We build assembly and packing machines that centre and grip parts of changing width. We need a linear module with two carriages that move equally in opposite directions from one turning shaft.

1. Volume: 200 a year. Other lengths will follow to order and must not need new tooling.
2. Travel: at least 210 mm for each carriage, from touching at the middle to a gap of at least 420 mm.
3. Size without motor: at most 1,100 mm long, 215 mm wide and 115 mm high. Mass: at most 18 kg.
4. Load: 500 N on each carriage, with its centre up to 50 mm above the tooling face. Pull: 400 N on each carriage at once, from at most 30 N m at the shaft.
5. Speed: 1 m/s within the stroke. Positioning: within 0.25 mm.
6. The module bolts to a flat, stiff bed at its two ends, with M8 screws from below. With both loaded carriages at the middle, it may sag 0.5 mm. We can add a support there.
7. Tooling: eight M6 threads in each carriage, at (±25, ±45) and (±47.5, ±23) mm across and along from its centre. Both faces are level.
8. Motor: horizontal, square to the travel. Our adapter needs a recess 76 mm in diameter and 5 mm deep, and four M5 threads on a 64 mm square; its screws enter 7.5 to 8.5 mm. The input shaft is 19 mm in diameter and 30 mm long, with a 6 mm key. The other end must also accept the drive, through our 19 mm keyed plug-in shaft.
9. Environment: indoors, dry, light dust. No bearing may need regreasing.
10. The carriages' symmetry must be resettable with the module on its machine. Tooling may come off for this.
11. We supply motor, switches, buffers and guard, and need somewhere along the module to fix switches and brackets.

# The design

**Two carriages, one shaft**

The pull sets the drive. Two carriages at 400 N each must move together from 30 N m. With 50 kg aboard and about 4 kg of carriage, 400 N gives 7.4 m/s². Reaching 1 m/s then takes 1²/(2 × 7.4) = 68 mm, and stopping takes as much again, so the speed fits inside 210 mm.

A screw with left-hand and right-hand halves would give the opposed motion. At 20 mm lead it turns at 3,000 rpm for 1 m/s, and every module length needs its own screw. A toothed belt loop does the same job, because its two runs already move in opposite directions. I tie one carriage to each run. A new length is then a longer cut of belt and beam.

With the pulley axis vertical, both runs would lie side by side above the beam and both carriages could be flat plates. But the motor would stand upright, and the brief wants it horizontal. So the pulleys turn about a horizontal axis, with one run above the beam and one below. The open carriage takes the upper run. The other becomes a box: two side plates reach down past the beam to a cross plate that holds the lower run.

**How large the pulley must be**

I choose an HTD 5M belt, 30 mm wide, with steel cords. The clamps have to fit between the runs and the beam. A 30-tooth pulley leaves 42.4 mm between the tooth tips of the two runs. The beam takes 30, the lower clamp 3.2 and the upper clamp 8.5, so 0.7 mm is left, and the lower clamp could never lift off 2.1 mm teeth. Forty teeth leave 58.3 mm and give 200 mm a turn. The pitch radius is 31.83 mm, so both pulls need 2 × 400 × 0.03183 = 25.5 N m. I allow about 1 N m for drag, which stays under 30. At 1 m/s the shaft turns at 300 rpm.

I set 700 N of pretension in each run so that no span goes slack; that value is still to be tested. Full torque adds at most 30/0.03183 = 942 N to one run, so I size the belt ends for 1,650 N. Nine teeth in each end clamp carry about 183 N each. The maker's limits for cords and teeth must confirm both figures before release.

**Beam, rods and rollers**

Rails with recirculating blocks would be stiffer, but they need regreasing. I use track rollers, shielded and greased for life, on two hardened 12 mm rods. Four rollers per carriage stand outside the beam, 120 mm apart across and 97 mm along. Two of the studs are eccentric by 0.8 mm, and turning them takes out the play.

The boxed carriage loads its rollers hardest. Its belt pulls 28 mm below the rods, while the payload's inertia acts 101 mm above them. That is 400 × 0.129 = 52 N m, or 267 N on each roller of the loaded pair. With its share of the weight, a roller sees about 400 N vertically.

The beam is an extrusion in 6063, 82 x 30 mm, so any length comes off the saw. It has a T-slot on top and two underneath for switches and brackets. The rod seats are milled open to the sides. The rods are laid in and the lips rolled onto them. Each rod is 0.2 mm shorter than the beam, so the end plates seat on the beam and not on the rods.

Sag is the tight point. I estimate the section's second moment at 124,500 mm⁴. On loose feet, 1,000 N at the middle gives 1,000 × 764³/(48 × 70,000 × 124,500) = 1.07 mm, which is too much. Ideally fixed ends would give a quarter of that. With real bolted feet I estimate 0.35 mm. Four M8 screws in two rows therefore clamp each beam end. The fixing moment is at most 1,000 × 0.764/8 = 95 N m. Across half of the 15 mm foot, that asks 6.3 kN of each of its two M8 screws, so they must be properly tightened. The cross plate stops 24 mm short of the middle when the carriages meet, which leaves room for a support bracket.

**The heads**

Each end carries an 86 x 86 x 80 mm housing, sawn from an extrusion and bored right through at 68 mm. The shaft goes in from the side with its pulley and bearings already on it. Two sealed 6906 bearings straddle the pulley. Both belt runs at full torque load them with at most 2 × 700 + 942 = 2.3 kN, or 1.2 kN each. Screwed side rings hold them, with 0.15 mm of float at each, so the rings never load the balls.

The input stub is 19 mm in diameter. At 30 N m its shear stress is 16 × 30/(π × 0.019³) = 22 MPa, before allowing for the keyway. The idler axle is hollow and keyed for the plug-in shaft, and both heads have the motor face on both sides, so the drive can change ends.

The belt pulls the heads against the end plates, so the long M6 head screws need little preload. I tighten them to only 3.5 N m, with threadlocker, to keep the bearing seats round; dowels take the shear. The screws also pass across the narrower necks of the side rings, so a ring can back out by no more than 0.5 mm.

**Materials and processes**

Plates are 6061 aluminium, milled. At 200 modules a year castings would not repay their patterns, and a steel carriage plate would weigh nearly three times as much. Shafts are turned C45, ground on their seats. Studs are turned 42CrMo4. The clamp plates are steel; the two upper ones have short M4 threads, which hold better in it. The module has no cables of its own.

**Threading, clamping and resetting the belt**

Rods go into the beam first. The carriages are built with their rollers and run on from the ends, then the end plates and heads close the frame. The belt is one open length of 381 teeth. I push its end into a head and turn the shaft. The chamber wall is only 1.1 mm from the belt's back, less than a tooth's height, so the belt is led round in mesh.

Each end is clamped in a holder just outside the open carriage, which is then run over it. Two M5 screws draw each holder towards an anchor block pinned in the middle, and set screws lock it. The lower run is clamped while slack. Then the side plates go on and the belt is tensioned.

To reset symmetry, I slacken four M4 screws on the cross plate with a key passed down through the outer tooling holes and beside the beam. The clamp lifts off the teeth and the boxed carriage can be moved along the belt. The tension screws give the fine trim, once the holders' set screws are slackened from above.

**Check against the brief**

1. Volume and lengths: met. Beam, rods and belt are cut to length; longer beams need supports, which I have not sized.
2. Travel: met, 237 mm each (210 asked), with a gap from 0 to 474 mm (420 asked).
3. Size: met, 966 x 193 x 101.5 mm within 1,100 x 215 x 115. Mass: the design figure is 13 kg, while my sum over the pieces gives about 14.5 kg. Both are below 18; to be weighed.
4. Load and pull: the torque is met on calculation, about 26.5 of 30 N m. The 400 N along a roller's axle has yet to be checked against its axial rating, and roller life is to be tested.
5. Speed: met on calculation, as starting and stopping take 136 of 210 mm. Positioning within 0.25 mm: not shown; the belt's stretch under the pull has to be worked out from its stiffness, then tested.
6. Sag: estimated 0.35 mm with bolted feet, to be tested. Standing loose, it would miss at about 1 mm. A middle bracket should bring it below 0.05 mm.
7. Tooling: met, with the eight M6 threads in place and both faces at 101.5 mm. In the open carriage the inner four threads are only 10.3 mm deep, and a longer screw would jam a belt holder.
8. Motor at either end: met. Each face has the 76 x 5 mm recess and four M5 threads, 9 mm deep, on a 64 mm square; the stub is 19 x 30 mm with a 6 mm key, and the idler's bore takes 19 mm.
9. Environment: bearings and rollers are greased for life. The rods have no wipers, so dust on them is to be tested.
10. Resetting: met, with the tooling off both carriages. The lower clamp must rise 2.3 mm and has 3.0 mm below the beam.
11. Switches and brackets: met by the beam's slots, free underneath from the middle to the idler end. Under the boxed carriage's travel the cross plate leaves only 2.9 mm.

The end stops are bare metal. A loaded carriage that overruns at 1 m/s carries about 27 J and may dent rollers and rods, so the buyer's buffers are necessary. The belt does not lock itself either; holding a position is the motor's job.

design.py (build123d, millimetres) builds the pieces and their assembly, and ends with product, the parts list, where each made piece names the folder of its shop programs. Its other words: bodies: what moves as one, the first standing still; joins: how the copies of a body hold; joints: a tree, each at 0 in the pose drawn; stops: copies that meet at the end of a range; couples: gears, screws, belts and cables; order: each copy with the way it comes from, and how far; show: about six seconds of the product at work; in_place: wound, tied or threaded where it sits; carries: the load of its use; yearly: how many are made in a year; spec: the ratings, loads, sizes and flows of such a product; tools: tool points with their payload. Part 1 of 2:

FILE: design.py
"""Belt-driven linear module with two opposed roller carriages.

y runs along the beam, with the drive head at -y. The open carriage rides on the upper belt run and
the boxed carriage on the lower one, so one turn of the input shaft moves each 200 mm, opposite ways.
"""

from math import cos, degrees, pi, radians, sin, tan

from build123d import *


# ---- Standard sizes
PITCH = {4: 0.7, 5: 0.8, 6: 1, 8: 1.25}
TAP_DRILL = {4: 3.3, 5: 4.2, 6: 5, 8: 6.8}
CLEARANCE = {4: 4.5, 5: 5.5, 6: 6.6, 8: 9}
COUNTERBORE = {5: 9, 6: 10.5, 8: 14}
CAP_SCREW = {4: (7, 3), 5: (8.5, 4), 6: (10, 5), 8: (13, 6)}  # ISO 4762: head, key
SUNK_D, SUNK_H, SUNK_KEY = 8.96, 2.48, 2.5  # ISO 10642 M4
SINK_D = 9.4
DRILL_POINT = 118
LEAD_IN, SMALL_EDGE = 0.4, 0.3
DOWEL_D, DOWEL_L = 5, 12  # ISO 2338
DOWEL_REAMED, DOWEL_DRILL, DOWEL_DRILLED = 6.5, 4.8, 7.5
DOWEL_SLOT_W, DOWEL_SLOT_L = DOWEL_D + 0.04, 6  # width +-0.02; one dowel of a pair locates, and the other clocks the piece in a slot along their line

# ---- Belt and pulleys: HTD 5M, 30 wide, 40 teeth
BELT_PITCH, BELT_W, BELT_BACK, BELT_TOOTH_H, BELT_TOOTH_R = 5, 30, 1.6, 2.1, 1.45
TEETH = 40
LEAD = TEETH * BELT_PITCH
PITCH_R = LEAD / (2 * pi)
PULLEY_R = PITCH_R - 0.57
BELT_R = PULLEY_R + BELT_BACK
GROOVE_DEPTH, GROOVE_R, TOOTH_TIP_R = 2.2, 1.6, 0.45
PULLEY_W, PULLEY_HUB_D = 32, 50
FLANGE_D, FLANGE_T, FLANGE_FLARE, FLANGE_GRIP = 67, 1.5, 0.5, 0.04
LIP_BORE, LIP_H, BEAD_D, BEAD_H = 48, 1.5, 52, 0.7  # a lip on each hub face is rolled over its flange into a bead
PULLEY_L = PULLEY_W + 2 * FLANGE_T

# ---- Beam and guide rods
BEAM_L, BEAM_W, BEAM_H, BEAM_Z = 764, 82, 30, 46
BEAM_EDGE, BEAM_CORNER_R = 3, 1
BEAM_LINES, LINE_W, LINE_DEPTH = (24, 31), 1.2, 0.5
TOP_SLOT = dict(mouth=10, lip=3, width=19, room=4.5, depth=11.5)
FOOT_SLOT, FOOT_SLOT_X = dict(mouth=6, lip=2, width=10.5, room=2.5, depth=6.5), 33  # for switches and brackets; the cross plate stops 24 short of the middle, so one fits there
BEAM_VOID = ((0, -11), (13, -11), (13, -4.5), (16.5, -1), (16.5, 1), (12.5, 5), (11, 5), (6.5, 1), (0, 1))  # its right half
BEAM_SCREW_X, BEAM_SCREW_Z, BEAM_SCREW_L, BEAM_TAPPED = 20, 8, 25, 22  # M8 in two rows, which clamp the beam's ends against bending
BEAM_DOWEL_X, BEAM_DOWEL_Z = 30.5, 43
ROD_D, ROD_X, ROD_Z, ROD_CHAMFER = 12, 38.25, 50.5, 0.5
ROD_L = BEAM_L - 0.2  # the end plates seat on the beam and not on the rods
ROD_GRIP = 0.02  # of the rolled seat
ROLL_OFFSET, ROLL_W, ROLL_DEPTH = 6.7, 1, 1.2  # the grooves that the rolls leave above and below each rod, as they press the lips onto it

# ---- End plates and heads
AXIS_Z = 54
END_W, END_H, END_T, END_R = 85, 97, 15, 3
WINDOW_W, WINDOW_H, WINDOW_R, WINDOW_Z = 35, 13, 5, 29.5
END_SCREW_SINK = 8.5
FOOT_X, FOOT_TAPPED, FOOT_DRILLED = 30, 12, 16  # M8
HEAD, HEAD_W, HEAD_CHAMFER, HEAD_SEAM = 86, 80, 3.5, 1.5
FLUTES, FLUTE_PITCH, FLUTE_R, FLUTE_DEPTH = 10, 7.5, 3, 0.8
AXIS_Y = BEAM_L / 2 + END_T + HEAD / 2
HEAD_SCREW_X, HEAD_SCREW_Z, HEAD_SCREW_L = 26, 30, 90  # M6, threadlocked at only 3.5 N m, so that the bearing seats stay round; dowels take the shear
HEAD_SCREW_BORE, HEAD_SCREW_SINK = 6.4, 7.5  # the counterbores end short of the motor's threads
HEAD_DOWEL_Z = 18
CHAMBER_D = FLANGE_D + 1  # H7; it takes the shaft with its pulley from the side, and leads a new belt round in mesh
CHUTE_W, CHUTE_H, CHUTE_R, CHUTE_DEPTH, CHUTE_MOUTH = 38, 13, 5.2, 40, 2  # one for each belt run, tangent to the chamber
CHUTE_Z = (CHAMBER_D - CHUTE_H) / 2
PILOT_D, PILOT_DEPTH, MOTOR_SQUARE = 76, 5, 64  # face for the motor adapter, 4 x M5
MOTOR_TAPPED, MOTOR_DRILLED = 9, 10.2  # flat-bottomed, for screws that enter 7.5 to 8.5
RING_D, RING_PITCH, RING_T, RING_BORE = 72, 1, 4.7, 34  # M72 x 1
RING_PIN_R, RING_PIN_D, RING_PIN_DEPTH = 31.5, 3.5, 2.5
RING_RELIEF_D, RING_RELIEF_W = 72.4, 1.6
RING_SPIGOT_D, RING_SPIGOT_L = CHAMBER_D - 0.03, 3  # g6; it centres the bearing and carries the belt's pull
RING_NECK_D, RING_ROOM_D, RING_ROOM_DEPTH = 53, 42, 1  # the head screws pass through the neck, so a ring can't back out
RING_SEAT = HEAD_W / 2 - PILOT_DEPTH - RING_T
BEARING_BORE, BEARING_D, BEARING_W, BEARING_INNER_D, BEARING_OUTER_BORE = 30, 47, 9, 35.2, 41.8  # 6906-2RS
SHAFT_D = BEARING_BORE + 0.01  # k6 grips the bearings
PULLEY_BORE, PULLEY_GRIP = 34, 0.06  # H7/u6, shrunk on at 150 C; it holds over 100 N m without the key
PULLEY_SEAT_D = PULLEY_BORE + PULLEY_GRIP
SHOULDER_D, SHOULDER_L, RELIEF_W, RELIEF_DEPTH = 37, 2, 1.2, 0.3  # stops the pulley and one bearing; a relief for the grinding wheel at each step
BEARING_SEAT = PULLEY_L / 2 + SHOULDER_L
BEARING_FLOAT = 0.15  # at each ring, so that the rings never load the balls
RING_CUP_L, RING_CUP_DEPTH = RING_SEAT - BEARING_SEAT, BEARING_W + BEARING_FLOAT
HUB_L, COLLAR_X, STUB_D, STUB_L, SHAFT_CHAMFER, STUB_FILLET = 72, 41, 19, 30, 0.6, 0.8
IDLER_BORE = STUB_D + 0.02  # F7, since the shrunk pulley closes it; it then takes a 19 mm plug-in shaft
KEY_W, KEY_H, KEY_L, KEY_SEAT, KEY_HUB = 10, 8, 28, 5, 3.3  # DIN 6885-1
STUB_KEY_W, STUB_KEY_L, STUB_KEY_SEAT, STUB_KEY_HUB = 6, 25, 3.5, 2.8  # DIN 6885-1
STUB_SEAT_W = STUB_KEY_W - 0.02  # P9, so that the open key stays in
KEY_ANGLE = -45

# ---- Rollers: LFR5201 for a 12 mm rod
ROLLER_D, ROLLER_W, ROLLER_BORE, ROLLER_OFFSET, ROLLER_VEE = 35, 15.9, 12, 21.75, 120
ROLLER_INNER_D, ROLLER_SHIELD_D = 18, 28
ROLLER_PRELOAD = 0.02  # the eccentrics press each groove so far onto its rod
ROLLER_X, ROLLER_Y = ROD_X + ROLLER_OFFSET, 48.5
STUD_HEAD_D, STUD_HEAD_H, STUD_KEY, STUD_SOCKET, STUD_DRILL, STUD_DRILLED = 19, 7, 10, 4.5, 10.2, 5.5
STUD_SHANK_D, STUD_SHANK_L, STUD_PLAY, ECCENTRIC = 14, 10, 0.03, 0.8
STUD_JOURNAL_D = ROLLER_BORE - 0.02  # f7
STUD_PITCH, STUD_RELIEF_D, STUD_RELIEF_W, STUD_TAIL = 1.25, 10.2, 2.5, 6.5  # M12 x 1.25
CENTRE_D = 3  # 60 degree centre hole
STANDOFF_D, STANDOFF_BORE = 18, 12.1
NUT_AF, NUT_H = 18, 6  # thin nut, fine thread; 20 N m gives 8 kN, a quarter of its proof load

# ---- Carriages
CARRIAGE_Y, TOP_Z = 147, 101.5
PLATE_L, PLATE_W, PLATE_T = 145, 163, 20
STUD_WELL_D, STUD_WELL_DEPTH, STUD_WELL_CHAMFER = 28, 9.5, 1
STANDOFF_L = TOP_Z - PLATE_T - ROD_Z - ROLLER_W / 2
STUD_GRIP = PLATE_T - STUD_WELL_DEPTH + STANDOFF_L + ROLLER_W
INNER_TOOL_HOLES, OUTER_TOOL_HOLES = ([(sx * x, sy * y) for sx in (-1, 1) for sy in (-1, 1)] for x, y in ((25, 45), (47.5, 23)))  # M6
TOOL_HOLES = INNER_TOOL_HOLES + OUTER_TOOL_HOLES
NOTCH_W, NOTCH_H = 36, 7
SIDE_T, SIDE_H, SIDE_STRAIGHT = 15, 90, 51
SIDE_SCREW_Y, SIDE_SCREW_SINK, SIDE_SCREW_L, SIDE_TAPPED, SIDE_DRILLED = 66, 6.5, 20, 13, 15  # M6
SIDE_DOWEL_Y = 33
CROSS_L, CROSS_SCREW_Y, CROSS_SCREW_Z = 97, 22.5, 6.5
CROSS_Z = TOP_Z - SIDE_H

# ---- Belt clamps and tensioner
CHANNEL_W, CHANNEL_DEPTH = BELT_W + 0.6, 7
BELT_SQUEEZE = 0.2  # an eighth of the belt's back, with the clamp plate screwed down metal on metal
CROSS_T = AXIS_Z - BELT_R + CHANNEL_DEPTH - CROSS_Z
CLAMP_W, CLAMP_TEETH, CLAMP_T, CLAMP_GROOVE_R = 48, 9, 5.2, 1.5
CLAMP_L = CLAMP_TEETH * BELT_PITCH
CLAMP_RIB = CHANNEL_DEPTH - BELT_BACK + BELT_SQUEEZE
CLAMP_SCREW_X, CLAMP_SCREW_Y, CLAMP_SCREW_L = 19, 11, 16  # M4
LOWER_W, LOWER_TEETH, LOWER_T, LOWER_R, LOWER_PLAY = 110, 13, 5.5, 6, 0.1  # the lower clamp plate and its pocket
LOWER_L, LOWER_SEAT = LOWER_TEETH * BELT_PITCH, CROSS_T - CLAMP_RIB
LOWER_SCREW_L = 14  # M4; they stand beside the beam, where a key reaches them through the outer tooling holes
HOLDER_W, HOLDER_H, HOLDER_LIP_W, HOLDER_LIP_H, HOLDER_Z = 64.6, 12.5, 70, 4.5, 78.5
HOLDER_Y = (PLATE_L - CLAMP_L) / 2
HOLDER_ROOF = AXIS_Z + BELT_R - HOLDER_Z
SLOT_PLAY = 0.2
TENSION_X, TENSION_Z, TENSION_SINK, TENSION_L = 26, 6.5, 5.2, 60  # M5
LOCK_X, LOCK_Y, LOCK_L = 29, 62, 8  # M5 set screws
ANCHOR_L, ANCHOR_PIN_D, ANCHOR_PIN_L = 40, 8, 14  # grooved pin ISO 8740
ANCHOR_PIN_GRIP = 0.08  # its three raised ridges are drawn as a plain oversize

# ---- Travel
TRAVEL_IN = CARRIAGE_Y - PLATE_L / 2
TRAVEL_OUT = BEAM_L / 2 - PLATE_L / 2 - CARRIAGE_Y
BELT_TEETH = round((4 * AXIS_Y + LEAD - 2 * HOLDER_Y + CLAMP_L) / BELT_PITCH)
BELT_PHASE = (CARRIAGE_Y + HOLDER_Y + AXIS_Y) % BELT_PITCH

DOWN = (Align.CENTER, Align.CENTER, Align.MAX)
UP = (Align.CENTER, Align.CENTER, Align.MIN)
SIDES = (-1, 1)


# ---- Features. Holes start at the current locations and run down their z.
def point_length(d):
    return d / 2 / tan(radians(DRILL_POINT / 2))


def hole(d, depth):
    Cylinder(d / 2, depth, align=DOWN, mode=Mode.SUBTRACT)


def drilled_hole(d, depth):
    hole(d, depth)
    with Locations((0, 0, -depth)):
        Cone(0, d / 2, point_length(d), align=DOWN, mode=Mode.SUBTRACT)


def mouth(d, size=LEAD_IN):
    Cone(d / 2, d / 2 + size, size, align=DOWN, mode=Mode.SUBTRACT)


def tapped_hole(m, tapped, drilled):
    drilled_hole(TAP_DRILL[m], drilled)
    hole(m, tapped)


def dowel_hole(reamed=DOWEL_REAMED):
    drilled_hole(DOWEL_DRILL, DOWEL_DRILLED)
    hole(DOWEL_D, reamed)
    mouth(DOWEL_D)


def dowel_slot():
    """Opens a dowel hole to a slot along x."""
    with BuildPart() as slot:
        with BuildSketch():
            SlotOverall(DOWEL_SLOT_L, DOWEL_SLOT_W)
        extrude(amount=-DOWEL_REAMED)
        with BuildSketch(Plane.XY.offset(-LEAD_IN)):
            SlotOverall(DOWEL_SLOT_L, DOWEL_SLOT_W)
        extrude(amount=LEAD_IN, taper=-45)
    return slot.part


def counterbored_hole(m, sink, depth):
    hole(CLEARANCE[m], depth)
    hole(COUNTERBORE[m], sink)


def countersunk_hole(depth):
    hole(CLEARANCE[4], depth)
    mouth(CLEARANCE[4], (SINK_D - CLEARANCE[4]) / 2)


def hex_socket(across_flats, depth):
    with BuildPart() as socket:
        with BuildSketch():
            RegularPolygon(across_flats / 2, 6, major_radius=False)
        extrude(amount=-depth)
    return socket.part


def half_section(*points):
    """The outline of a round piece as (radius, z), to be revolved about z."""
    with BuildSketch(Plane.XZ) as section:
        with BuildLine():
            Polyline(*points, close=True)
        make_face()
    return section.sketch


def tube_section(bore, d, length, edge):
    r, big = bore / 2, d / 2
    return half_section((r + edge, 0), (big - edge, 0), (big, edge), (big, length - edge), (big - edge, length), (r + edge, length), (r, length - edge), (r, edge))


def t_slot(mouth, lip, width, room, depth):
    half = [(mouth / 2, 0), (mouth / 2, -lip), (width / 2, -lip), (width / 2, -lip - room), (mouth / 2, -depth)]
    return half + [(-x, y) for x, y in reversed(half)]


def tooth_gap(radius, depth):
    """A round-bottomed HTD tooth or gap that starts at y = 0 and reaches to -depth."""
    with BuildSketch() as gap:
        SlotCenterPoint((0, 0), (0, radius - depth), 2 * radius)
        Rectangle(2 * radius, depth, align=(Align.CENTER, Align.MAX), mode=Mode.INTERSECT)
    return gap.sketch


# ---- Frame
def open_seat(d):
    """A rod's seat with straight lips, open toward +x."""
    with BuildSketch() as seat:
        SlotCenterPoint((d / 2, 0), (0, 0), d)
    return seat.sketch


def rolled_seat():
    """The seat with its lips rolled onto the rod."""
    with BuildSketch() as seat:
        Circle((ROD_D - ROD_GRIP) / 2)
        with Locations(*[(BEAM_W / 2 - ROD_X, s * ROLL_OFFSET) for s in SIDES]):
            Polygon((0, -ROLL_W / 2), (0, ROLL_W / 2), (-ROLL_DEPTH, 0), align=None)
    return seat.sketch


BEAM_SCREWS = [(sx * BEAM_SCREW_X, sz * BEAM_SCREW_Z) for sx in SIDES for sz in SIDES]


def beam_section(seat):
    with BuildSketch() as section:
        Rectangle(BEAM_W, BEAM_H)
        chamfer(section.vertices().group_by(Axis.Y)[-1], BEAM_EDGE)
        fillet(section.vertices().group_by(Axis.Y)[0], BEAM_CORNER_R)
        with Locations((0, BEAM_H / 2)):
            Polygon(*reversed(t_slot(**TOP_SLOT)), align=None, mode=Mode.SUBTRACT)
        with Locations(*[Location((s * FOOT_SLOT_X, -BEAM_H / 2), 180) for s in SIDES]):
            Polygon(*reversed(t_slot(**FOOT_SLOT)), align=None, mode=Mode.SUBTRACT)
        with Locations(*[(s * x, BEAM_H / 2) for x in BEAM_LINES for s in SIDES]):
            Polygon((-LINE_W / 2, 0), (0, -LINE_DEPTH), (LINE_W / 2, 0), align=None, mode=Mode.SUBTRACT)
        with BuildSketch(mode=Mode.SUBTRACT) as void:
            Polygon(*BEAM_VOID, align=None)
            mirror(about=Plane.YZ)
            fillet(void.vertices(), BEAM_CORNER_R)
        with Locations(*[Location((s * ROD_X, ROD_Z - BEAM_Z), 90 - 90 * s) for s in SIDES]):
            add(seat, mode=Mode.SUBTRACT)
        with Locations(*BEAM_SCREWS):
            Circle(TAP_DRILL[8] / 2, mode=Mode.SUBTRACT)
    return section.sketch


def beam_with(seat):
    section = beam_section(seat)
    with BuildPart() as beam:
        extrude(Plane.XZ * section, amount=BEAM_L / 2, both=True)
        for end in SIDES:
            with Locations(Location((0, end * BEAM_L / 2, 0), (-90 * end, 0, 0))):
                with Locations(*BEAM_SCREWS):
                    hole(8, BEAM_TAPPED)
                with Locations(*[(s * BEAM_DOWEL_X, end * (BEAM_Z - BEAM_DOWEL_Z)) for s in SIDES]):
                    dowel_hole(DOWEL_DRILLED)
    return beam.part


def make_beam():
    """The seats are milled open; the rods are laid in from the sides and rolled fast."""
    return beam_with(rolled_seat())


def make_guide_rod():
    with BuildPart() as rod:
        Cylinder(ROD_D / 2, ROD_L)
        chamfer(rod.edges().filter_by(GeomType.CIRCLE), ROD_CHAMFER)
    return rod.part


END_WINDOWS = [(0, AXIS_Z + s * WINDOW_Z) for s in SIDES]
END_HEAD_SCREWS = [(sx * HEAD_SCREW_X, AXIS_Z + sz * HEAD_SCREW_Z) for sx in SIDES for sz in SIDES]
END_HEAD_DOWELS = [(s * HEAD_SCREW_X, AXIS_Z + HEAD_DOWEL_Z) for s in SIDES]
END_BEAM_SCREWS = [(x, BEAM_Z + z) for x, z in BEAM_SCREWS]
END_BEAM_DOWELS = [(s * BEAM_DOWEL_X, BEAM_DOWEL_Z) for s in SIDES]
END_DOWEL_SLOT = END_BEAM_DOWELS[1]


def make_end_plate():
    """The beam butts on z = 0, the head on the other face; the edge y = 0 is the foot."""
    with BuildPart() as plate:
        with BuildSketch():
            RectangleRounded(END_W, END_H, END_R, align=(Align.CENTER, Align.MIN))
            with Locations(*END_WINDOWS):
                RectangleRounded(WINDOW_W, WINDOW_H, WINDOW_R, mode=Mode.SUBTRACT)
        extrude(amount=END_T)
        with Locations((0, 0, END_T)):
            with Locations(*END_HEAD_SCREWS):
                hole(6, END_T)
            with Locations(*END_BEAM_SCREWS):
                counterbored_hole(8, END_SCREW_SINK, END_T)
            with Locations(*END_HEAD_DOWELS):
                dowel_hole()
        with Locations(*[Location((x, y, 0), (180, 0, 0)) for x, y in END_BEAM_DOWELS]):
            dowel_hole()
        with Locations(Location((*END_DOWEL_SLOT, 0), (180, 0, 0))):
            add(dowel_slot(), mode=Mode.SUBTRACT)
        with Locations(*[Location((s * FOOT_X, 0, END_T / 2), (90, 0, 0)) for s in SIDES]):
            tapped_hole(8, FOOT_TAPPED, FOOT_DRILLED)
    return plate.part


# ---- Heads. The shaft lies along z, +x points to the beam and +y up.
HEAD_DOWELS = [(HEAD / 2, HEAD_DOWEL_Z, s * HEAD_SCREW_X) for s in SIDES]
HEAD_DOWEL_SLOT = HEAD_DOWELS[1]


def head_section():
    with BuildSketch() as section:
        Rectangle(HEAD, HEAD)
        chamfer(section.vertices().group_by(Axis.X)[0], HEAD_CHAMFER)
        chamfer(section.vertices().group_by(Axis.X)[-1], HEAD_SEAM)
        with PolarLocations(HEAD / 2 + FLUTE_R - FLUTE_DEPTH, 2, start_angle=90, angular_range=180):
            with GridLocations(0, FLUTE_PITCH, 1, FLUTES):
                Circle(FLUTE_R, mode=Mode.SUBTRACT)
    return section.sketch


def make_head_housing():
    with BuildPart() as head:
        extrude(head_section(), amount=HEAD_W / 2, both=True)
        with BuildSketch(Plane.YZ.offset(HEAD / 2)):
            with GridLocations(2 * CHUTE_Z, 0, 2, 1):
                RectangleRounded(CHUTE_H, CHUTE_W, CHUTE_R)
        extrude(amount=-CHUTE_DEPTH, mode=Mode.SUBTRACT)
        chamfer([edge for rim in head.faces().sort_by(Axis.X)[-1].inner_wires() for edge in rim.edges()], CHUTE_MOUTH)
        Cylinder(CHAMBER_D / 2, HEAD_W, mode=Mode.SUBTRACT)
        with Locations((0, 0, HEAD_W / 2), Location((0, 0, -HEAD_W / 2), (180, 0, 0))):
            hole(PILOT_D, PILOT_DEPTH)
            mouth(PILOT_D)
            hole(RING_D, PILOT_DEPTH + RING_T)
            with Locations((0, 0, RING_RELIEF_W - PILOT_DEPTH - RING_T)):
                hole(RING_RELIEF_D, RING_RELIEF_W)
            with Locations((0, 0, -PILOT_DEPTH - RING_T)):
                mouth(CHAMBER_D)
            with GridLocations(MOTOR_SQUARE, MOTOR_SQUARE, 2, 2):
                hole(TAP_DRILL[5], MOTOR_DRILLED)
                hole(5, MOTOR_TAPPED)
        with Locations(Location((-HEAD / 2, 0, 0), (0, -90, 0))):
            with GridLocations(2 * HEAD_SCREW_X, 2 * HEAD_SCREW_Z, 2, 2):
                hole(HEAD_SCREW_BORE, HEAD)
                hole(COUNTERBORE[6], HEAD_SCREW_SINK)
        with Locations(*[Location(point, (0, 90, 0)) for point in HEAD_DOWELS]):
            dowel_hole()
        with Locations(Location(HEAD_DOWEL_SLOT, (0, 90, 0))):
            add(dowel_slot(), mode=Mode.SUBTRACT)
    return head.part


def make_side_ring():
    """Screws down on z = 0; its cup holds the bearing's outer ring against a shoulder."""
    edge, rim, spigot, neck, seat = LEAD_IN, RING_D / 2, RING_SPIGOT_D / 2, RING_NECK_D / 2, BEARING_D / 2
    end, shoulder = -RING_CUP_L, RING_CUP_DEPTH - RING_CUP_L
    with BuildPart() as ring:
        revolve(half_section(
            (RING_BORE / 2, shoulder + RING_ROOM_DEPTH), (RING_ROOM_D / 2, shoulder + RING_ROOM_DEPTH), (RING_ROOM_D / 2, shoulder),
            (seat, shoulder), (seat, end + edge), (seat + edge, end), (spigot - edge, end), (spigot, end + edge), (spigot, end + RING_SPIGOT_L),
            (neck, end + RING_SPIGOT_L), (neck, 0), (rim - edge, 0), (rim, edge),
            (rim, RING_T - edge), (rim - edge, RING_T), (RING_BORE / 2 + edge, RING_T), (RING_BORE / 2, RING_T - edge)), Axis.Z)
        with Locations(*[(0, s * RING_PIN_R, RING_T) for s in SIDES]):
            drilled_hole(RING_PIN_D, RING_PIN_DEPTH)
    return ring.part


def pulley_section():
    with BuildSketch() as section:
        Circle(PULLEY_R)
        with PolarLocations(PULLEY_R, TEETH):
            add(tooth_gap(GROOVE_R, GROOVE_DEPTH), rotation=-90, mode=Mode.SUBTRACT)
        fillet([v for v in section.vertices() if Vector(v).length > PULLEY_R - 0.01], TOOTH_TIP_R)
    return section.sketch


def pulley_with(rim):
    """rim: the outline of what stands on each hub face, as (radius, height)."""
    with BuildPart() as pulley:
        extrude(pulley_section(), amount=PULLEY_W / 2, both=True)
        Cylinder((PULLEY_HUB_D + FLANGE_GRIP) / 2, PULLEY_L)
        for s in SIDES:
            revolve(half_section(*[(r, s * (PULLEY_L / 2 + z)) for r, z in rim]), Axis.Z)
        with Locations((0, 0, PULLEY_L / 2), Location((0, 0, -PULLEY_L / 2), (180, 0, 0))):
            hole(PULLEY_BORE, PULLEY_L / 2)
            mouth(PULLEY_BORE)
        Box(PULLEY_BORE / 2 + KEY_HUB, KEY_W, PULLEY_L, align=(Align.MIN, Align.CENTER, Align.CENTER), mode=Mode.SUBTRACT)
    return pulley.part


def make_pulley():
    """With both lips rolled over the flanges."""
    return pulley_with([(LIP_BORE / 2, 0), (BEAD_D / 2, 0), (BEAD_D / 2, BEAD_H), (LIP_BORE / 2, BEAD_H)])


def make_pulley_flange():
    """z = 0 lies against the teeth and flares outside them, to lead the belt in."""
    with BuildPart() as flange:
        revolve(half_section((PULLEY_HUB_D / 2 + SMALL_EDGE, 0), (PULLEY_R, 0), (FLANGE_D / 2, FLANGE_FLARE), (FLANGE_D / 2, FLANGE_T),
                             (PULLEY_HUB_D / 2, FLANGE_T), (PULLEY_HUB_D / 2, SMALL_EDGE)), Axis.Z)
    return flange.part


def seat_outline():
    """From bearing seat to bearing seat as (radius, z), the same on drive shaft and idler axle. The pulley comes from +z."""
    r, seat, shoulder, hub = SHAFT_D / 2, PULLEY_SEAT_D / 2, SHOULDER_D / 2, -PULLEY_L / 2

    def relief(radius, z):
        return [(radius - RELIEF_DEPTH, z), (radius - RELIEF_DEPTH, z + RELIEF_W)]

    return [(r, -BEARING_SEAT - RELIEF_W), *relief(r, -BEARING_SEAT - RELIEF_W),
            (shoulder - SHAFT_CHAMFER, -BEARING_SEAT), (shoulder, SHAFT_CHAMFER - BEARING_SEAT), (shoulder, hub),
            *relief(seat, hub), (seat, hub + RELIEF_W), (seat, BEARING_SEAT - SHAFT_CHAMFER), (seat - SHAFT_CHAMFER, BEARING_SEAT),
            *relief(r, BEARING_SEAT), (r, BEARING_SEAT + RELIEF_W)]


def pulley_key_seat(angle):
    extrude(key_outline(PULLEY_BORE / 2 - KEY_SEAT, 0, KEY_L, KEY_W).rotate(Axis.Z, angle), amount=KEY_H, mode=Mode.SUBTRACT)


def key_outline(radius, z, length, width):
    with BuildSketch(Plane.YZ.offset(radius)) as outline:
        with Locations((0, z)):
            SlotOverall(length, width, rotation=90)
    return outline.sketch


STUB_KEY_Z = -COLLAR_X - STUB_L / 2 - 1


def make_drive_shaft():
    r, stub, edge, tip = SHAFT_D / 2, STUB_D / 2, SHAFT_CHAMFER, -COLLAR_X - STUB_L
    with BuildPart() as shaft:
        revolve(half_section((0, tip), (stub - edge, tip), (stub, tip + edge), (stub, -COLLAR_X), (r - edge, -COLLAR_X), (r, edge - COLLAR_X),
                             *seat_outline(), (r, HUB_L / 2 - edge), (r - edge, HUB_L / 2), (0, HUB_L / 2)), Axis.Z)
        shoulder = shaft.edges().filter_by(GeomType.CIRCLE).filter_by_position(Axis.Z, -COLLAR_X - 0.1, -COLLAR_X + 0.1)
        fillet(shoulder.sort_by(SortBy.RADIUS)[0], STUB_FILLET)
        pulley_key_seat(0)
        extrude(key_outline(stub - STUB_KEY_SEAT, STUB_KEY_Z, STUB_KEY_L, STUB_SEAT_W), amount=STUB_KEY_SEAT, mode=Mode.SUBTRACT)
    return shaft.part


def make_idler_axle():
    """Hollow and keyed for a 19 mm plug-in shaft, so that this end can drive too."""
    r, bore, edge, end = SHAFT_D / 2, IDLER_BORE / 2, SHAFT_CHAMFER, HUB_L / 2
    tip = [(r, end - edge), (r - edge, end), (bore + edge, end), (bore, end - edge)]
    with BuildPart() as axle:
        revolve(half_section(*[(x, -z) for x, z in reversed(tip)], *seat_outline(), *tip), Axis.Z)
        pulley_key_seat(180)
        Box(STUB_D / 2 + STUB_KEY_HUB, STUB_KEY_W, HUB_L, align=(Align.MIN, Align.CENTER, Align.CENTER), mode=Mode.SUBTRACT)
    return axle.part


# ---- Carriages. The plates' top face is z = 0.
STUD_HOLES = [(sx * ROLLER_X, sy * ROLLER_Y) for sx in SIDES for sy in SIDES]
LOCK_HOLES = [(sx * LOCK_X, sy * LOCK_Y) for sx in SIDES for sy in SIDES]
CLAMP_HOLES = [(sx * CLAMP_SCREW_X, sy * CLAMP_SCREW_Y) for sx in SIDES for sy in SIDES]
SLOT_FLOOR = HOLDER_Z + HOLDER_H - HOLDER_LIP_H - TOP_Z
SLOT_ROOF = HOLDER_Z + HOLDER_H + SLOT_PLAY - TOP_Z


def carriage_features():
    Box(PLATE_W, PLATE_L, PLATE_T, align=DOWN)
    with Locations(*STUD_HOLES):
        hole(STUD_SHANK_D, PLATE_T)
        hole(STUD_WELL_D, STUD_WELL_DEPTH)
        mouth(STUD_WELL_D, STUD_WELL_CHAMFER)
        with Locations((0, 0, -STUD_WELL_DEPTH)):
            mouth(STUD_SHANK_D)
    with Locations(*TOOL_HOLES):
        hole(6, PLATE_T)
        mouth(6)


def make_open_carriage_plate():
    with BuildPart() as plate:
        carriage_features()
        with Locations((0, 0, SLOT_ROOF)):
            Box(HOLDER_W + 2 * SLOT_PLAY, PLATE_L, PLATE_T, align=DOWN, mode=Mode.SUBTRACT)
            Box(HOLDER_LIP_W + 2 * SLOT_PLAY, PLATE_L, SLOT_ROOF - SLOT_FLOOR, align=DOWN, mode=Mode.SUBTRACT)
        with Locations(*LOCK_HOLES):
            hole(5, -SLOT_ROOF)
        hole(ANCHOR_PIN_D, -SLOT_ROOF)
        mouth(ANCHOR_PIN_D)
    return plate.part


def make_boxed_carriage_plate():
    with BuildPart() as plate:
        carriage_features()
        with Locations((0, 0, NOTCH_H - PLATE_T)):
            Box(NOTCH_W, PLATE_L, NOTCH_H, align=DOWN, mode=Mode.SUBTRACT)
        with Locations(*[Location((s * PLATE_W / 2, 0, -PLATE_T / 2), (0, 90 * s, 0)) for s in SIDES]):
            with GridLocations(0, SIDE_SCREW_Y, 1, 3):
                tapped_hole(6, SIDE_TAPPED, SIDE_DRILLED)
            with GridLocations(0, 2 * SIDE_DOWEL_Y, 1, 2):
                dowel_hole(DOWEL_DRILLED)
    return plate.part


SIDE_OUTLINE = [(PLATE_L / 2, 0), (-PLATE_L / 2, 0), (-PLATE_L / 2, -SIDE_STRAIGHT), (-CROSS_L / 2, -SIDE_H), (CROSS_L / 2, -SIDE_H), (PLATE_L / 2, -SIDE_STRAIGHT)]
SIDE_SCREWS = [(k * SIDE_SCREW_Y, -PLATE_T / 2) for k in (-1, 0, 1)] + [(s * CROSS_SCREW_Y, CROSS_SCREW_Z - SIDE_H) for s in SIDES]
SIDE_DOWELS = [(s * SIDE_DOWEL_Y, -PLATE_T / 2) for s in SIDES] + [(0, CROSS_SCREW_Z - SIDE_H)]
SIDE_DOWEL_SLOT = SIDE_DOWELS[1]


def make_side_plate():
    """z = 0 is the inner face and y = 0 the top edge."""
    with BuildPart() as plate:
        with BuildSketch():
            Polygon(*SIDE_OUTLINE, align=None)
        extrude(amount=SIDE_T)
        with Locations(*[(x, y, SIDE_T) for x, y in SIDE_SCREWS]):
            counterbored_hole(6, SIDE_SCREW_SINK, SIDE_T)
        with Locations(*[Location((x, y, 0), (180, 0, 0)) for x, y in SIDE_DOWELS]):
            dowel_hole()
        with Locations(Location((*SIDE_DOWEL_SLOT, 0), (180, 0, 0))):
            add(dowel_slot(), mode=Mode.SUBTRACT)
    return plate.part


def make_cross_plate():
    """The lower belt run lies in its channel, teeth up; the pocket locates the lower clamp plate."""
    with BuildPart() as plate:
        Box(PLATE_W, CROSS_L, CROSS_T, align=UP)
        with BuildSketch(Plane.XY.offset(CROSS_T)):
            RectangleRounded(LOWER_W + 2 * LOWER_PLAY, LOWER_L + 2 * LOWER_PLAY, LOWER_R + LOWER_PLAY)
        extrude(amount=LOWER_SEAT - CROSS_T, mode=Mode.SUBTRACT)
        chamfer(plate.faces().sort_by(Axis.Z)[-1].inner_wires()[0].edges(), 2 * LEAD_IN)
        with Locations((0, 0, CROSS_T)):
            Box(CHANNEL_W, CROSS_L, CHANNEL_DEPTH, align=DOWN, mode=Mode.SUBTRACT)
        with Locations(*[(x, y, LOWER_SEAT) for x, y in OUTER_TOOL_HOLES]):
            hole(4, LOWER_SEAT)
        with Locations(*[Location((s * PLATE_W / 2, 0, CROSS_SCREW_Z), (0, 90 * s, 0)) for s in SIDES]):
            with GridLocations(0, 2 * CROSS_SCREW_Y, 1, 2):
                tapped_hole(6, SIDE_TAPPED, SIDE_DRILLED)
            dowel_hole(DOWEL_DRILLED)
    return plate.part


def slider_features(length):
    """The T-section that slides under the open carriage, with the channel for the belt."""
    Box(HOLDER_W, length, HOLDER_H, align=UP)
    with Locations((0, 0, HOLDER_H)):
        Box(HOLDER_LIP_W, length, HOLDER_LIP_H, align=DOWN)
    Box(CHANNEL_W, length, HOLDER_ROOF, align=UP, mode=Mode.SUBTRACT)


def make_belt_holder():
    """The belt comes in at +y."""
    with BuildPart() as holder:
        slider_features(CLAMP_L)
        Box(CLAMP_W + 2 * SLOT_PLAY, CLAMP_L, HOLDER_ROOF - CHANNEL_DEPTH, align=UP, mode=Mode.SUBTRACT)
        with Locations(*[(x, y, HOLDER_H) for x, y in CLAMP_HOLES]):
            countersunk_hole(HOLDER_H)
        with Locations(*[Location((s * TENSION_X, CLAMP_L / 2, TENSION_Z), (-90, 0, 0)) for s in SIDES]):
            counterbored_hole(5, TENSION_SINK, CLAMP_L)
    return holder.part


def make_anchor_block():
    with BuildPart() as block:
        slider_features(ANCHOR_L)
        with Locations((0, 0, HOLDER_H)):
            hole(ANCHOR_PIN_D, HOLDER_H)
            mouth(ANCHOR_PIN_D)
        with Locations(*[Location((s * TENSION_X, ANCHOR_L / 2, TENSION_Z), (-90, 0, 0)) for s in SIDES]):
            hole(5, ANCHOR_L)
    return block.part


def make_clamp_plate():
    """Its rib enters the belt channel and grips nine HTD 5M teeth."""
    with BuildPart() as clamp:
        Box(CLAMP_W, CLAMP_L, CLAMP_T, align=DOWN)
        Box(BELT_W, CLAMP_L, CLAMP_RIB, align=UP)
        with BuildSketch(Plane.YZ):
            with Locations((0, CLAMP_RIB)), GridLocations(BELT_PITCH, 0, CLAMP_TEETH, 1):
                add(tooth_gap(CLAMP_GROOVE_R, GROOVE_DEPTH))
        extrude(amount=BELT_W / 2, both=True, mode=Mode.SUBTRACT)
        with Locations(*CLAMP_HOLES):
            hole(4, CLAMP_T)
    return clamp.part


def make_lower_clamp_plate():
    """Wider than the beam, with its HTD 5M teeth in z = 0. With its screws slackened it lifts clear of the belt's teeth."""
    gap = tooth_gap(CLAMP_GROOVE_R, GROOVE_DEPTH)
    with BuildPart() as clamp:
        with BuildSketch():
            RectangleRounded(LOWER_W, LOWER_L, LOWER_R)
        extrude(amount=-LOWER_T)
        with BuildPart(mode=Mode.PRIVATE) as groove:
            extrude(Plane.YZ * gap, amount=CHANNEL_W / 2, both=True)
            with Locations(*[(s * CHANNEL_W / 2, 0, CLAMP_GROOVE_R - GROOVE_DEPTH) for s in SIDES]):
                Sphere(CLAMP_GROOVE_R)
                Cylinder(CLAMP_GROOVE_R, GROOVE_DEPTH, align=UP)
        with GridLocations(0, BELT_PITCH, 1, LOWER_TEETH):
            add(groove.part, mode=Mode.SUBTRACT)
        with Locations(*OUTER_TOOL_HOLES):
            hole(CLEARANCE[4], LOWER_T)
    return clamp.part


def stud(offset):
    """The head bears on z = 0; the roller's journal lies offset from the shank."""
    head, shank, journal, edge = STUD_HEAD_D / 2, (STUD_SHANK_D - STUD_PLAY) / 2, STUD_JOURNAL_D / 2, LEAD_IN
    tip, relief = -STUD_GRIP - STUD_TAIL, STUD_RELIEF_W - STUD_GRIP
    with BuildPart() as part:
        revolve(half_section((0, -STUD_SHANK_L), (shank, -STUD_SHANK_L), (shank, 0), (head, 0), (head, STUD_HEAD_H - 2 * edge), (head - 2 * edge, STUD_HEAD_H), (0, STUD_HEAD_H)), Axis.Z)
        revolve(Pos(offset, 0) * half_section(
            (0, tip + CENTRE_D / 2 / tan(radians(30))), (CENTRE_D / 2, tip), (journal - 2 * edge, tip), (journal, tip + 2 * edge), (journal, -STUD_GRIP), (STUD_RELIEF_D / 2, -STUD_GRIP), (STUD_RELIEF_D / 2, relief),
            (journal, relief), (journal, -STUD_SHANK_L), (0, -STUD_SHANK_L)), Axis((offset, 0, 0), (0, 0, 1)))
        with Locations((0, 0, STUD_HEAD_H)):
            drilled_hole(STUD_DRILL, STUD_DRILLED)
            add(hex_socket(STUD_KEY, STUD_SOCKET), mode=Mode.SUBTRACT)
    return part.part


def make_concentric_stud():
    return stud(0)


def make_eccentric_stud():
    return stud(ECCENTRIC)


def make_stand_off():
    with BuildPart() as sleeve:
        revolve(tube_section(STANDOFF_BORE, STANDOFF_D, STANDOFF_L, SMALL_EDGE), Axis.Z)
    return sleeve.part


# ---- Bought pieces
def make_belt():
    """One open length whose ends lie in the two holders; it is drawn as a closed loop."""
    r, depth = BELT_TOOTH_R, BELT_TOOTH_H
    turn = degrees(BELT_PHASE / PITCH_R)
    half = [Pos(BELT_PHASE - AXIS_Y + k * BELT_PITCH, 0) for k in range(round(2 * AXIS_Y / BELT_PITCH))]
    half += [Pos(AXIS_Y, 0) * Rot(0, 0, -turn - k * 360 / TEETH) for k in range(TEETH // 2)]
    profile = [Pos(x, PULLEY_R + y) for x, y in ((-r, 0), (-r, r - depth), (0, -depth), (r, r - depth), (r, 0))]
    teeth = [[(flip * place * point).position for point in profile] for flip in ENDS for place in half]
    edges = []
    for (a, b, tip, c, d), following in zip(teeth, teeth[1:] + teeth[:1]):
        edges += [Edge.make_line(a, b), Edge.make_three_point_arc(b, tip, c), Edge.make_line(c, d), Edge.make_line(d, following[0])]
    with BuildSketch() as back:
        SlotCenterToCenter(2 * AXIS_Y, 2 * BELT_R)
    with BuildPart() as belt:
        extrude(Plane.YZ.offset(-BELT_W / 2) * Face(back.wire(), [Wire(edges)]), amount=BELT_W, dir=(1, 0, 0), clean=False)
    return belt.part


def make_roller():
    """Its gothic-arch groove touches the rod at two points; it is drawn as a vee."""
    r, w, half_vee = ROLLER_D / 2, ROLLER_W / 2, radians(ROLLER_VEE / 2)
    root = ROLLER_OFFSET + ROLLER_PRELOAD - ROD_D / 2 / sin(half_vee)
    half = [(ROLLER_INNER_D / 2, w - 0.5), (ROLLER_SHIELD_D / 2, w - 0.5), (ROLLER_SHIELD_D / 2, w), (r - 0.6, w), (r, w - 0.6), (r, (r - root) * tan(half_vee)), (root + 0.5, 0.5 * tan(half_vee))]
    with BuildPart() as ring:
        revolve(half_section(*half, *[(x, -z) for x, z in reversed(half)]), Axis.Z)
    return ring.part


def make_roller_inner_ring():
    with BuildPart() as ring:
        revolve(Pos(0, 0, -ROLLER_W / 2) * tube_section(ROLLER_BORE, ROLLER_INNER_D, ROLLER_W, SMALL_EDGE), Axis.Z)
    return ring.part


def make_bearing_outer_ring():
    with BuildPart() as ring:
        revolve(tube_section(BEARING_OUTER_BORE, BEARING_D, BEARING_W, SMALL_EDGE), Axis.Z)
        with Locations((0, 0, BEARING_W / 2)):
            Cylinder(BEARING_OUTER_BORE / 2, BEARING_W - 1)
            Cylinder(BEARING_INNER_D / 2, BEARING_W, mode=Mode.SUBTRACT)
    return ring.part


def make_bearing_inner_ring():
    with BuildPart() as ring:
        revolve(tube_section(BEARING_BORE, BEARING_INNER_D, BEARING_W, SMALL_EDGE), Axis.Z)
    return ring.part


def make_key(width, height, length):
    with BuildPart() as key:
        extrude(key_outline(0, 0, length, width), amount=height)
    return key.part


def shank_outline(m, length):
    return (0, -length), (m / 2 - 0.6, -length), (m / 2, 0.6 - length)


def make_cap_screw(m, length):
    head, key = CAP_SCREW[m]
    with BuildPart() as screw:
        revolve(half_section(*shank_outline(m, length), (m / 2, 0), (head / 2, 0), (head / 2, 0.9 * m), (head / 2 - 0.1 * m, m), (0, m)), Axis.Z)
        with Locations((0, 0, m)):
            add(hex_socket(key, 0.55 * m), mode=Mode.SUBTRACT)
    return screw.part


def make_sunk_screw(length):
    with BuildPart() as screw:
        revolve(half_section(*shank_outline(4, length), (2, -SUNK_H), (SUNK_D / 2, 0), (0, 0)), Axis.Z)
        add(hex_socket(SUNK_KEY, 1.8), mode=Mode.SUBTRACT)
    return screw.part


def make_set_screw():
    with BuildPart() as screw:
        revolve(half_section(*shank_outline(5, LOCK_L), (2.5, 0), (0, 0)), Axis.Z)
        add(hex_socket(2.5, 3), mode=Mode.SUBTRACT)
    return screw.part


def make_dowel(d, length):
    with BuildPart() as pin:
        Cylinder(d / 2, length, align=UP)
        chamfer(pin.edges().filter_by(GeomType.CIRCLE), d / 10)
    return pin.part


def make_thin_nut():
    corner = NUT_AF / 2 / cos(radians(30))
    with BuildPart() as nut:
        with BuildSketch():
            RegularPolygon(corner, 6)
        extrude(amount=NUT_H)
        revolve(half_section((ROLLER_BORE / 2, 0), (NUT_AF / 2, 0), (corner + 0.1, 1.1), (corner + 0.1, NUT_H - 1.1), (NUT_AF / 2, NUT_H), (ROLLER_BORE / 2, NUT_H)), Axis.Z, mode=Mode.INTERSECT)
    return nut.part

# ---- Places. The drive end and the boxed carriage come first.
ENDS = [Location(), Rot(0, 0, 180)]
FLIPS = [Location(), Rot(180, 0, 0)]
end_plates = [end * Plane.XZ.offset(BEAM_L / 2).location for end in ENDS]
heads = [end * Plane((0, -AXIS_Y, AXIS_Z), x_dir=(0, 1, 0), z_dir=(1, 0, 0)).location for end in ENDS]
head_sides = [head * flip for head in heads for flip in FLIPS]
shafts = [head * Rot(0, 0, KEY_ANGLE + s * degrees(BELT_PHASE / PITCH_R)) for head, s in zip(heads, SIDES)]
shaft_sides = [shaft * flip for shaft in shafts for flip in FLIPS]
boxed, opened = carriages = [Pos(0, s * CARRIAGE_Y, TOP_Z) for s in SIDES]
concentric = [c * Pos(-ROLLER_X, s * ROLLER_Y, -STUD_WELL_DEPTH) for c in carriages for s in SIDES]
eccentric = [c * Pos(ROLLER_X, s * ROLLER_Y, -STUD_WELL_DEPTH) * Rot(0, 0, 90 * s) for c in carriages for s in SIDES]
rollers = [place * Pos(0, 0, ROLLER_W / 2 - STUD_GRIP) for place in concentric + [place * Pos(ECCENTRIC, 0) for place in eccentric]]
side_plates = [boxed * end * Plane.YZ.offset(PLATE_W / 2).location for end in ENDS]
cross = Pos(0, -CARRIAGE_Y, CROSS_Z)
holders = [Pos(0, CARRIAGE_Y, HOLDER_Z) * end * Pos(0, HOLDER_Y) for end in ENDS]
SINK = (SINK_D - SUNK_D) / 2

if __name__ == "__main__":
    rod, end_plate, housing, ring = make_guide_rod(), make_end_plate(), make_head_housing(), make_side_ring()
    pulley, flange = make_pulley(), make_pulley_flange()
    outer, inner, key = make_bearing_outer_ring(), make_bearing_inner_ring(), make_key(KEY_W, KEY_H, KEY_L)
    plain_stud, offset_stud, stand_off, nut = make_concentric_stud(), make_eccentric_stud(), make_stand_off(), make_thin_nut()
    roller, roller_inner = make_roller(), make_roller_inner_ring()
    side_plate, holder, clamp = make_side_plate(), make_belt_holder(), make_clamp_plate()
    beam_screw, head_screw = make_cap_screw(8, BEAM_SCREW_L), make_cap_screw(6, HEAD_SCREW_L)
    side_screw, tension_screw = make_cap_screw(6, SIDE_SCREW_L), make_cap_screw(5, TENSION_L)
    upper_screw, lower_screw = make_sunk_screw(CLAMP_SCREW_L), make_cap_screw(4, LOWER_SCREW_L)
    set_screw, dowel = make_set_screw(), make_dowel(DOWEL_D, DOWEL_L)
    assembly = Compound(children=[
        Pos(0, 0, BEAM_Z) * make_beam(),  # Beam-1
        *[Location((s * ROD_X, 0, ROD_Z), (90, 0, 0)) * rod for s in SIDES],  # Guide rod
        *[place * end_plate for place in end_plates],  # End plate
        *[place * Pos(x, y, -DOWEL_L / 2) * dowel for place in end_plates for x, y in END_BEAM_DOWELS],  # Dowel
        *[place * Pos(x, y, END_T - DOWEL_L / 2) * dowel for place in end_plates for x, y in END_HEAD_DOWELS],  # Dowel
        *[place * Pos(x, y, END_T - END_SCREW_SINK) * beam_screw for place in end_plates for x, y in END_BEAM_SCREWS],  # Beam screw
        *[place * housing for place in heads],  # Head housing
        *[place * Pos(x, y, END_T + HEAD - HEAD_SCREW_SINK) * head_screw for place in end_plates for x, y in END_HEAD_SCREWS],  # Head screw
        *[place * Pos(0, 0, RING_SEAT) * ring for place in head_sides],  # Side ring
        *[place * Pos(0, 0, BEARING_SEAT) * outer for place in head_sides],  # Bearing outer ring
        *[place * Pos(0, 0, BEARING_SEAT) * inner for place in head_sides],  # Bearing inner ring
        shafts[0] * make_drive_shaft(),  # Drive shaft-1
        shafts[0] * Pos(STUB_D / 2 - STUB_KEY_SEAT, 0, STUB_KEY_Z) * make_key(STUB_KEY_W, STUB_KEY_W, STUB_KEY_L),  # Input key-1
        shafts[1] * Rot(0, 0, 180) * make_idler_axle(),  # Idler axle-1
        *[place * Pos(PULLEY_BORE / 2 - KEY_SEAT, 0) * key for place in shafts],  # Pulley key
        *[place * pulley for place in shafts],  # Pulley
        *[place * Pos(0, 0, PULLEY_W / 2) * flange for place in shaft_sides],  # Pulley flange
        Pos(0, 0, AXIS_Z) * make_belt(),  # Belt-1
        boxed * make_boxed_carriage_plate(),  # Boxed carriage plate-1
        opened * make_open_carriage_plate(),  # Open carriage plate-1
        *[place * plain_stud for place in concentric],  # Concentric stud
        *[place * offset_stud for place in eccentric],  # Eccentric stud
        *[place * Pos(0, 0, ROLLER_W / 2) * stand_off for place in rollers],  # Stand-off
        *[place * roller for place in rollers],  # Roller
        *[place * roller_inner for place in rollers],  # Roller inner ring
        *[place * Pos(0, 0, -ROLLER_W / 2 - NUT_H) * nut for place in rollers],  # Stud nut
        *[place * side_plate for place in side_plates],  # Side plate
        *[place * Pos(x, y, -DOWEL_L / 2) * dowel for place in side_plates for x, y in SIDE_DOWELS],  # Dowel
        *[place * Pos(x, y, SIDE_T - SIDE_SCREW_SINK) * side_screw for place in side_plates for x, y in SIDE_SCREWS],  # Side screw
        cross * make_cross_plate(),  # Cross plate-1
        *[place * holder for place in holders],  # Belt holder
        *[place * Pos(0, 0, HOLDER_ROOF - CHANNEL_DEPTH) * clamp for place in holders],  # Clamp plate
        cross * Location((0, 0, LOWER_SEAT), (180, 0, 0)) * make_lower_clamp_plate(),  # Lower clamp plate-1
        *[place * Pos(x, y, HOLDER_H - SINK) * upper_screw for place in holders for x, y in CLAMP_HOLES],  # Holder screw
        *[cross * Pos(x, y, LOWER_SEAT + LOWER_T) * lower_screw for x, y in OUTER_TOOL_HOLES],  # Cross plate screw
        Pos(0, CARRIAGE_Y, HOLDER_Z) * make_anchor_block(),  # Anchor block-1
        opened * Pos(0, 0, -ANCHOR_PIN_L - 0.3) * make_dowel(ANCHOR_PIN_D + ANCHOR_PIN_GRIP, ANCHOR_PIN_L),  # Anchor pin-1
        *[place * Location((s * TENSION_X, CLAMP_L / 2 - TENSION_SINK, TENSION_Z), (-90, 0, 0)) * tension_screw for place in holders for s in SIDES],  # Tension screw
        *[opened * Pos(x, y, SLOT_ROOF - SLOT_PLAY + LOCK_L) * set_screw for x, y in LOCK_HOLES],  # Lock screw
    ])


# ---- The product
def copies(name, *numbers):
    return [f"{name}-{n}" for n in numbers]


def span(name, first, last):
    return copies(name, *range(first, last + 1))


def made(folder, material, finish, **more):
    return {"folder": folder, "material": material, "finish": finish, **more}


def thread(male, d, pitch, start, end):
    return {"male": male, "d": d, "pitch": pitch, "from": list(start), "to": list(end)}


def stud_thread(offset):
    return thread(True, ROLLER_BORE, STUD_PITCH, (offset, 0, -STUD_GRIP), (offset, 0, -STUD_GRIP - STUD_TAIL))


def put(names, way=None, travel=None):
    return {"put": names, "from": list(way), "travel": travel} if way else {"put": names}


X, Y, Z = Vector(1, 0, 0), Vector(0, 1, 0), Vector(0, 0, 1)
BOXED_ROLLERS, OPEN_ROLLERS = (1, 2, 5, 6), (3, 4, 7, 8)
PLATE, PROFILE = "aluminium 6061-T6", "aluminium 6063-T6"
BLACK = "black anodised"
BELT_PULL, INPUT_TORQUE = 400, 30
BEARING = "deep-groove ball bearing 6906-2RS 30 x 47 x 9"
ROLLER = "track roller bearing LFR5201-12 ZZ 12 x 35 x 15.9, grooved for a 12 mm rod"


def head_steps(n, shaft, out):
    """Head n; its odd-numbered pieces lie on the side that out points to."""
    near, far = 2 * n - 1, 2 * n
    sides = ((near, out), (far, -out))
    return [
        {"group": f"pulley {n}", "steps": [put([f"Pulley-{n}"]), *[put([f"Pulley flange-{k}"], way, 10) for k, way in sides]]},
        {"group": f"shaft {n}", "steps": [
            put([shaft]),
            put([f"Pulley key-{n}"], (shafts[n - 1] * Pos(X)).position - shafts[n - 1].position, 10),
            put([f"@pulley {n}"], out, 60),
            *[put([f"Bearing inner ring-{k}", f"Bearing outer ring-{k}"], way, 60) for k, way in sides]]},
        {"group": f"head {n}", "steps": [
            put([f"Head housing-{n}"]),
            put([f"Side ring-{near}"], out, 25),
            put([f"@shaft {n}"], -out, HEAD_W),
            put([f"Side ring-{far}"], -out, 55)]},
    ]


def roller_steps(studs, numbers):
    return [
        put(copies("Concentric stud", *studs) + copies("Eccentric stud", *studs), Z, 70),
        put(copies("Stand-off", *numbers), -Z, 50),
        *[put([f"Roller inner ring-{n}", f"Roller-{n}"], -Z, 30) for n in numbers],
        put(copies("Stud nut", *numbers), -Z, 10),
    ]


def carriage_copies(studs, numbers):
    return [c for name in ("Concentric stud", "Eccentric stud") for c in copies(name, *studs)] + [c for name in ("Stand-off", "Roller inner ring", "Stud nut") for c in copies(name, *numbers)]


def shaft_copies(n):
    return [f"Pulley-{n}", f"Pulley key-{n}"] + [c for name in ("Pulley flange", "Bearing inner ring") for c in span(name, 2 * n - 1, 2 * n)]


def holder_copies(n):
    return [f"Belt holder-{n}", f"Clamp plate-{n}", *span("Holder screw", 4 * n - 3, 4 * n)]


def holder_steps(n, way, carried):
    """The holder is clamped on its belt end just outside the carriage, which is then run over it."""
    aside = {"aside": {name: list(-way * (CLAMP_L + 5)) for name in OPEN_CARRIAGE + copies("Roller", *OPEN_ROLLERS) + carried}}
    return [
        put([f"Belt holder-{n}"], Z, 25) | aside,
        {"put": [f"Clamp plate-{n}"], "path": [[0, 0, -HOLDER_ROOF - 1], [BEAM_W, 0, 0]]} | aside,
        put(span("Holder screw", 4 * n - 3, 4 * n), Z, 25) | aside,
    ]


OPEN_CARRIAGE = ["Open carriage plate-1", *carriage_copies((3, 4), OPEN_ROLLERS), "Anchor block-1", "Anchor pin-1"]
CARRIAGE_OF = {n: "boxed carriage" if n in BOXED_ROLLERS else "open carriage" for n in range(1, 9)}
DOWEL_SEATS = 4 * ["Beam-1"] + 2 * ["End plate-1"] + 2 * ["End plate-2"] + 2 * ["Boxed carriage plate-1", "Boxed carriage plate-1", "Cross plate-1"]

product = {
    "name": "Linear module with two opposed carriages",
    "yearly": 200,
    "pieces": {
        "Beam": made("beam", PROFILE, "aluminium", set=True),
        "Guide rod": made("guide_rod", "hardened shaft steel", "chrome"),
        "End plate": made("end_plate", PLATE, BLACK),
        "Head housing": made("head_housing", PROFILE, BLACK, threads=[
            thread(False, RING_D, RING_PITCH, (0, 0, s * (RING_SEAT + RING_T)), (0, 0, s * (RING_SEAT + RING_RELIEF_W))) for s in SIDES]),
        "Side ring": made("side_ring", PLATE, "aluminium", threads=[thread(True, RING_D, RING_PITCH, (0, 0, 0), (0, 0, RING_T))]),
        "Pulley": made("pulley", PLATE, "aluminium", set=True),
        "Pulley flange": made("pulley_flange", PLATE, "aluminium"),
        "Drive shaft": made("drive_shaft", "steel C45", "steel"),
        "Idler axle": made("idler_axle", "steel C45", "steel"),
        "Boxed carriage plate": made("boxed_carriage_plate", PLATE, BLACK),
        "Open carriage plate": made("open_carriage_plate", PLATE, BLACK),
        "Side plate": made("side_plate", PLATE, BLACK),
        "Cross plate": made("cross_plate", PLATE, BLACK),
        "Concentric stud": made("concentric_stud", "alloy steel 42CrMo4", "zinc steel", threads=[stud_thread(0)]),
        "Eccentric stud": made("eccentric_stud", "alloy steel 42CrMo4", "zinc steel", threads=[stud_thread(ECCENTRIC)]),
        "Stand-off": made("stand_off", "free-cutting steel 11SMnPb30", "blackened steel"),
        "Belt holder": made("belt_holder", PLATE, "aluminium"),
        "Anchor block": made("anchor_block", "mild steel S235", "zinc steel"),
        "Clamp plate": made("clamp_plate", "mild steel S235", "zinc steel"),
        "Lower clamp plate": made("lower_clamp_plate", "mild steel S235", "blackened steel"),
        "Belt": {"bought": f"toothed timing belt HTD 5M-30, polyurethane with steel cords, cut to {BELT_TEETH} teeth", "material": "TPU", "finish": "#b9bcbe plastic", "grams": 267},
        "Roller": {"bought": ROLLER, "material": "bearing steel 100Cr6", "finish": "steel", "grams": 62},
        "Roller inner ring": {"bought": ROLLER, "material": "bearing steel 100Cr6", "finish": "steel", "grams": 18},
        "Bearing outer ring": {"bought": BEARING, "material": "bearing steel 100Cr6", "finish": "steel", "grams": 30},
        "Bearing inner ring": {"bought": BEARING, "material": "bearing steel 100Cr6", "finish": "steel", "grams": 16},
        "Pulley key": {"bought": f"parallel key DIN 6885-1 A {KEY_W} x {KEY_H} x {KEY_L}", "material": "steel C45", "finish": "steel", "grams": 16},
        "Input key": {"bought": f"parallel key DIN 6885-1 A {STUB_KEY_W} x {STUB_KEY_W} x {STUB_KEY_L}", "material": "steel C45", "finish": "steel", "grams": 7},
        "Stud nut": {"bought": f"ISO4035 M12x{STUD_PITCH}", "finish": "blackened steel"},
        "Beam screw": {"bought": f"ISO4762 M8x{BEAM_SCREW_L}", "finish": "blackened steel"},
        "Head screw": {"bought": f"ISO4762 M6x{HEAD_SCREW_L}", "finish": "blackened steel"},
        "Side screw": {"bought": f"ISO4762 M6x{SIDE_SCREW_L}", "finish": "blackened steel"},
        "Tension screw": {"bought": f"ISO4762 M5x{TENSION_L}", "finish": "zinc steel"},
        "Holder screw": {"bought": f"ISO10642 M4x{CLAMP_SCREW_L}", "finish": "zinc steel"},
        "Cross plate screw": {"bought": f"ISO4762 M4x{LOWER_SCREW_L}", "finish": "blackened steel"},
        "Lock screw": {"bought": f"ISO4026 M5x{LOCK_L}", "finish": "blackened steel"},
        "Dowel": {"bought": f"ISO2338 {DOWEL_D}x{DOWEL_L}"},
        "Anchor pin": {"bought": f"grooved pin ISO 8740 {ANCHOR_PIN_D} x {ANCHOR_PIN_L}", "material": "free-cutting steel 11SMnPb30", "finish": "zinc steel", "grams": 5.5},
    },
    "bodies": {
        "frame": ["Beam-1"],
        "drive shaft": ["Drive shaft-1", "Input key-1", *shaft_copies(1)],
        "idler": ["Idler axle-1", *shaft_copies(2)],
        "open carriage": [*OPEN_CARRIAGE, *holder_copies(1), *holder_copies(2), *span("Tension screw", 1, 4), *span("Lock screw", 1, 4)],
        "boxed carriage": ["Boxed carriage plate-1", *carriage_copies((1, 2), BOXED_ROLLERS), *span("Side plate", 1, 2), "Cross plate-1", "Lower clamp plate-1",
                           *span("Dowel", 9, 14), *span("Side screw", 1, 10), *span("Cross plate screw", 1, 4)],
        **{f"roller {n}": [f"Roller-{n}"] for n in CARRIAGE_OF},
    },
    "joins": [
        *[[rod, "Beam-1", "crimp"] for rod in span("Guide rod", 1, 2)],  # the lips of each seat are rolled onto the rod from end to end
        *[[f"Pulley flange-{k}", f"Pulley-{(k + 1) // 2}", "stake"] for k in range(1, 5)],
        *[[f"Pulley-{n}", shaft, "press"] for n, shaft in enumerate(("Drive shaft-1", "Idler axle-1"), 1)],
        *[[f"Bearing inner ring-{k}", "Drive shaft-1" if k < 3 else "Idler axle-1", "press"] for k in range(1, 5)],
        *[[f"Dowel-{n}", seat, "press"] for n, seat in enumerate(DOWEL_SEATS, 1)],
        ["Input key-1", "Drive shaft-1", "press"],
        *[["Anchor pin-1", seat, "press"] for seat in ("Open carriage plate-1", "Anchor block-1")],
        *[[screw, "Anchor block-1", "glue"] for screw in span("Tension screw", 1, 4)],
        *[[f"Stud nut-{n}", stud, "glue"] for n, stud in enumerate(span("Concentric stud", 1, 4) + span("Eccentric stud", 1, 4), 1)],
        *[[f"Side ring-{k}", f"Head housing-{(k + 1) // 2}", "glue"] for k in range(1, 5)],  # low-strength threadlocker, which also keeps the thread from galling
    ],
    "joints": [
        {"name": "input", "type": "hinge", "on": "frame", "moves": "drive shaft", "at": [0, -AXIS_Y, AXIS_Z], "axis": [-1, 0, 0], "range": [-TRAVEL_IN * 360 / LEAD, TRAVEL_OUT * 360 / LEAD]},
        {"name": "idler", "type": "hinge", "on": "frame", "moves": "idler", "at": [0, AXIS_Y, AXIS_Z], "axis": [-1, 0, 0]},
        {"name": "open carriage", "type": "slide", "on": "frame", "moves": "open carriage", "at": [0, CARRIAGE_Y, ROD_Z], "axis": [0, 1, 0], "range": [-TRAVEL_IN, TRAVEL_OUT]},
        {"name": "boxed carriage", "type": "slide", "on": "frame", "moves": "boxed carriage", "at": [0, -CARRIAGE_Y, ROD_Z], "axis": [0, -1, 0], "range": [-TRAVEL_IN, TRAVEL_OUT]},
        *[{"name": f"roller {n}", "type": "hinge", "on": body, "moves": f"roller {n}", "at": list(rollers[n - 1].position), "axis": [0, 0, 1]} for n, body in CARRIAGE_OF.items()],
    ],
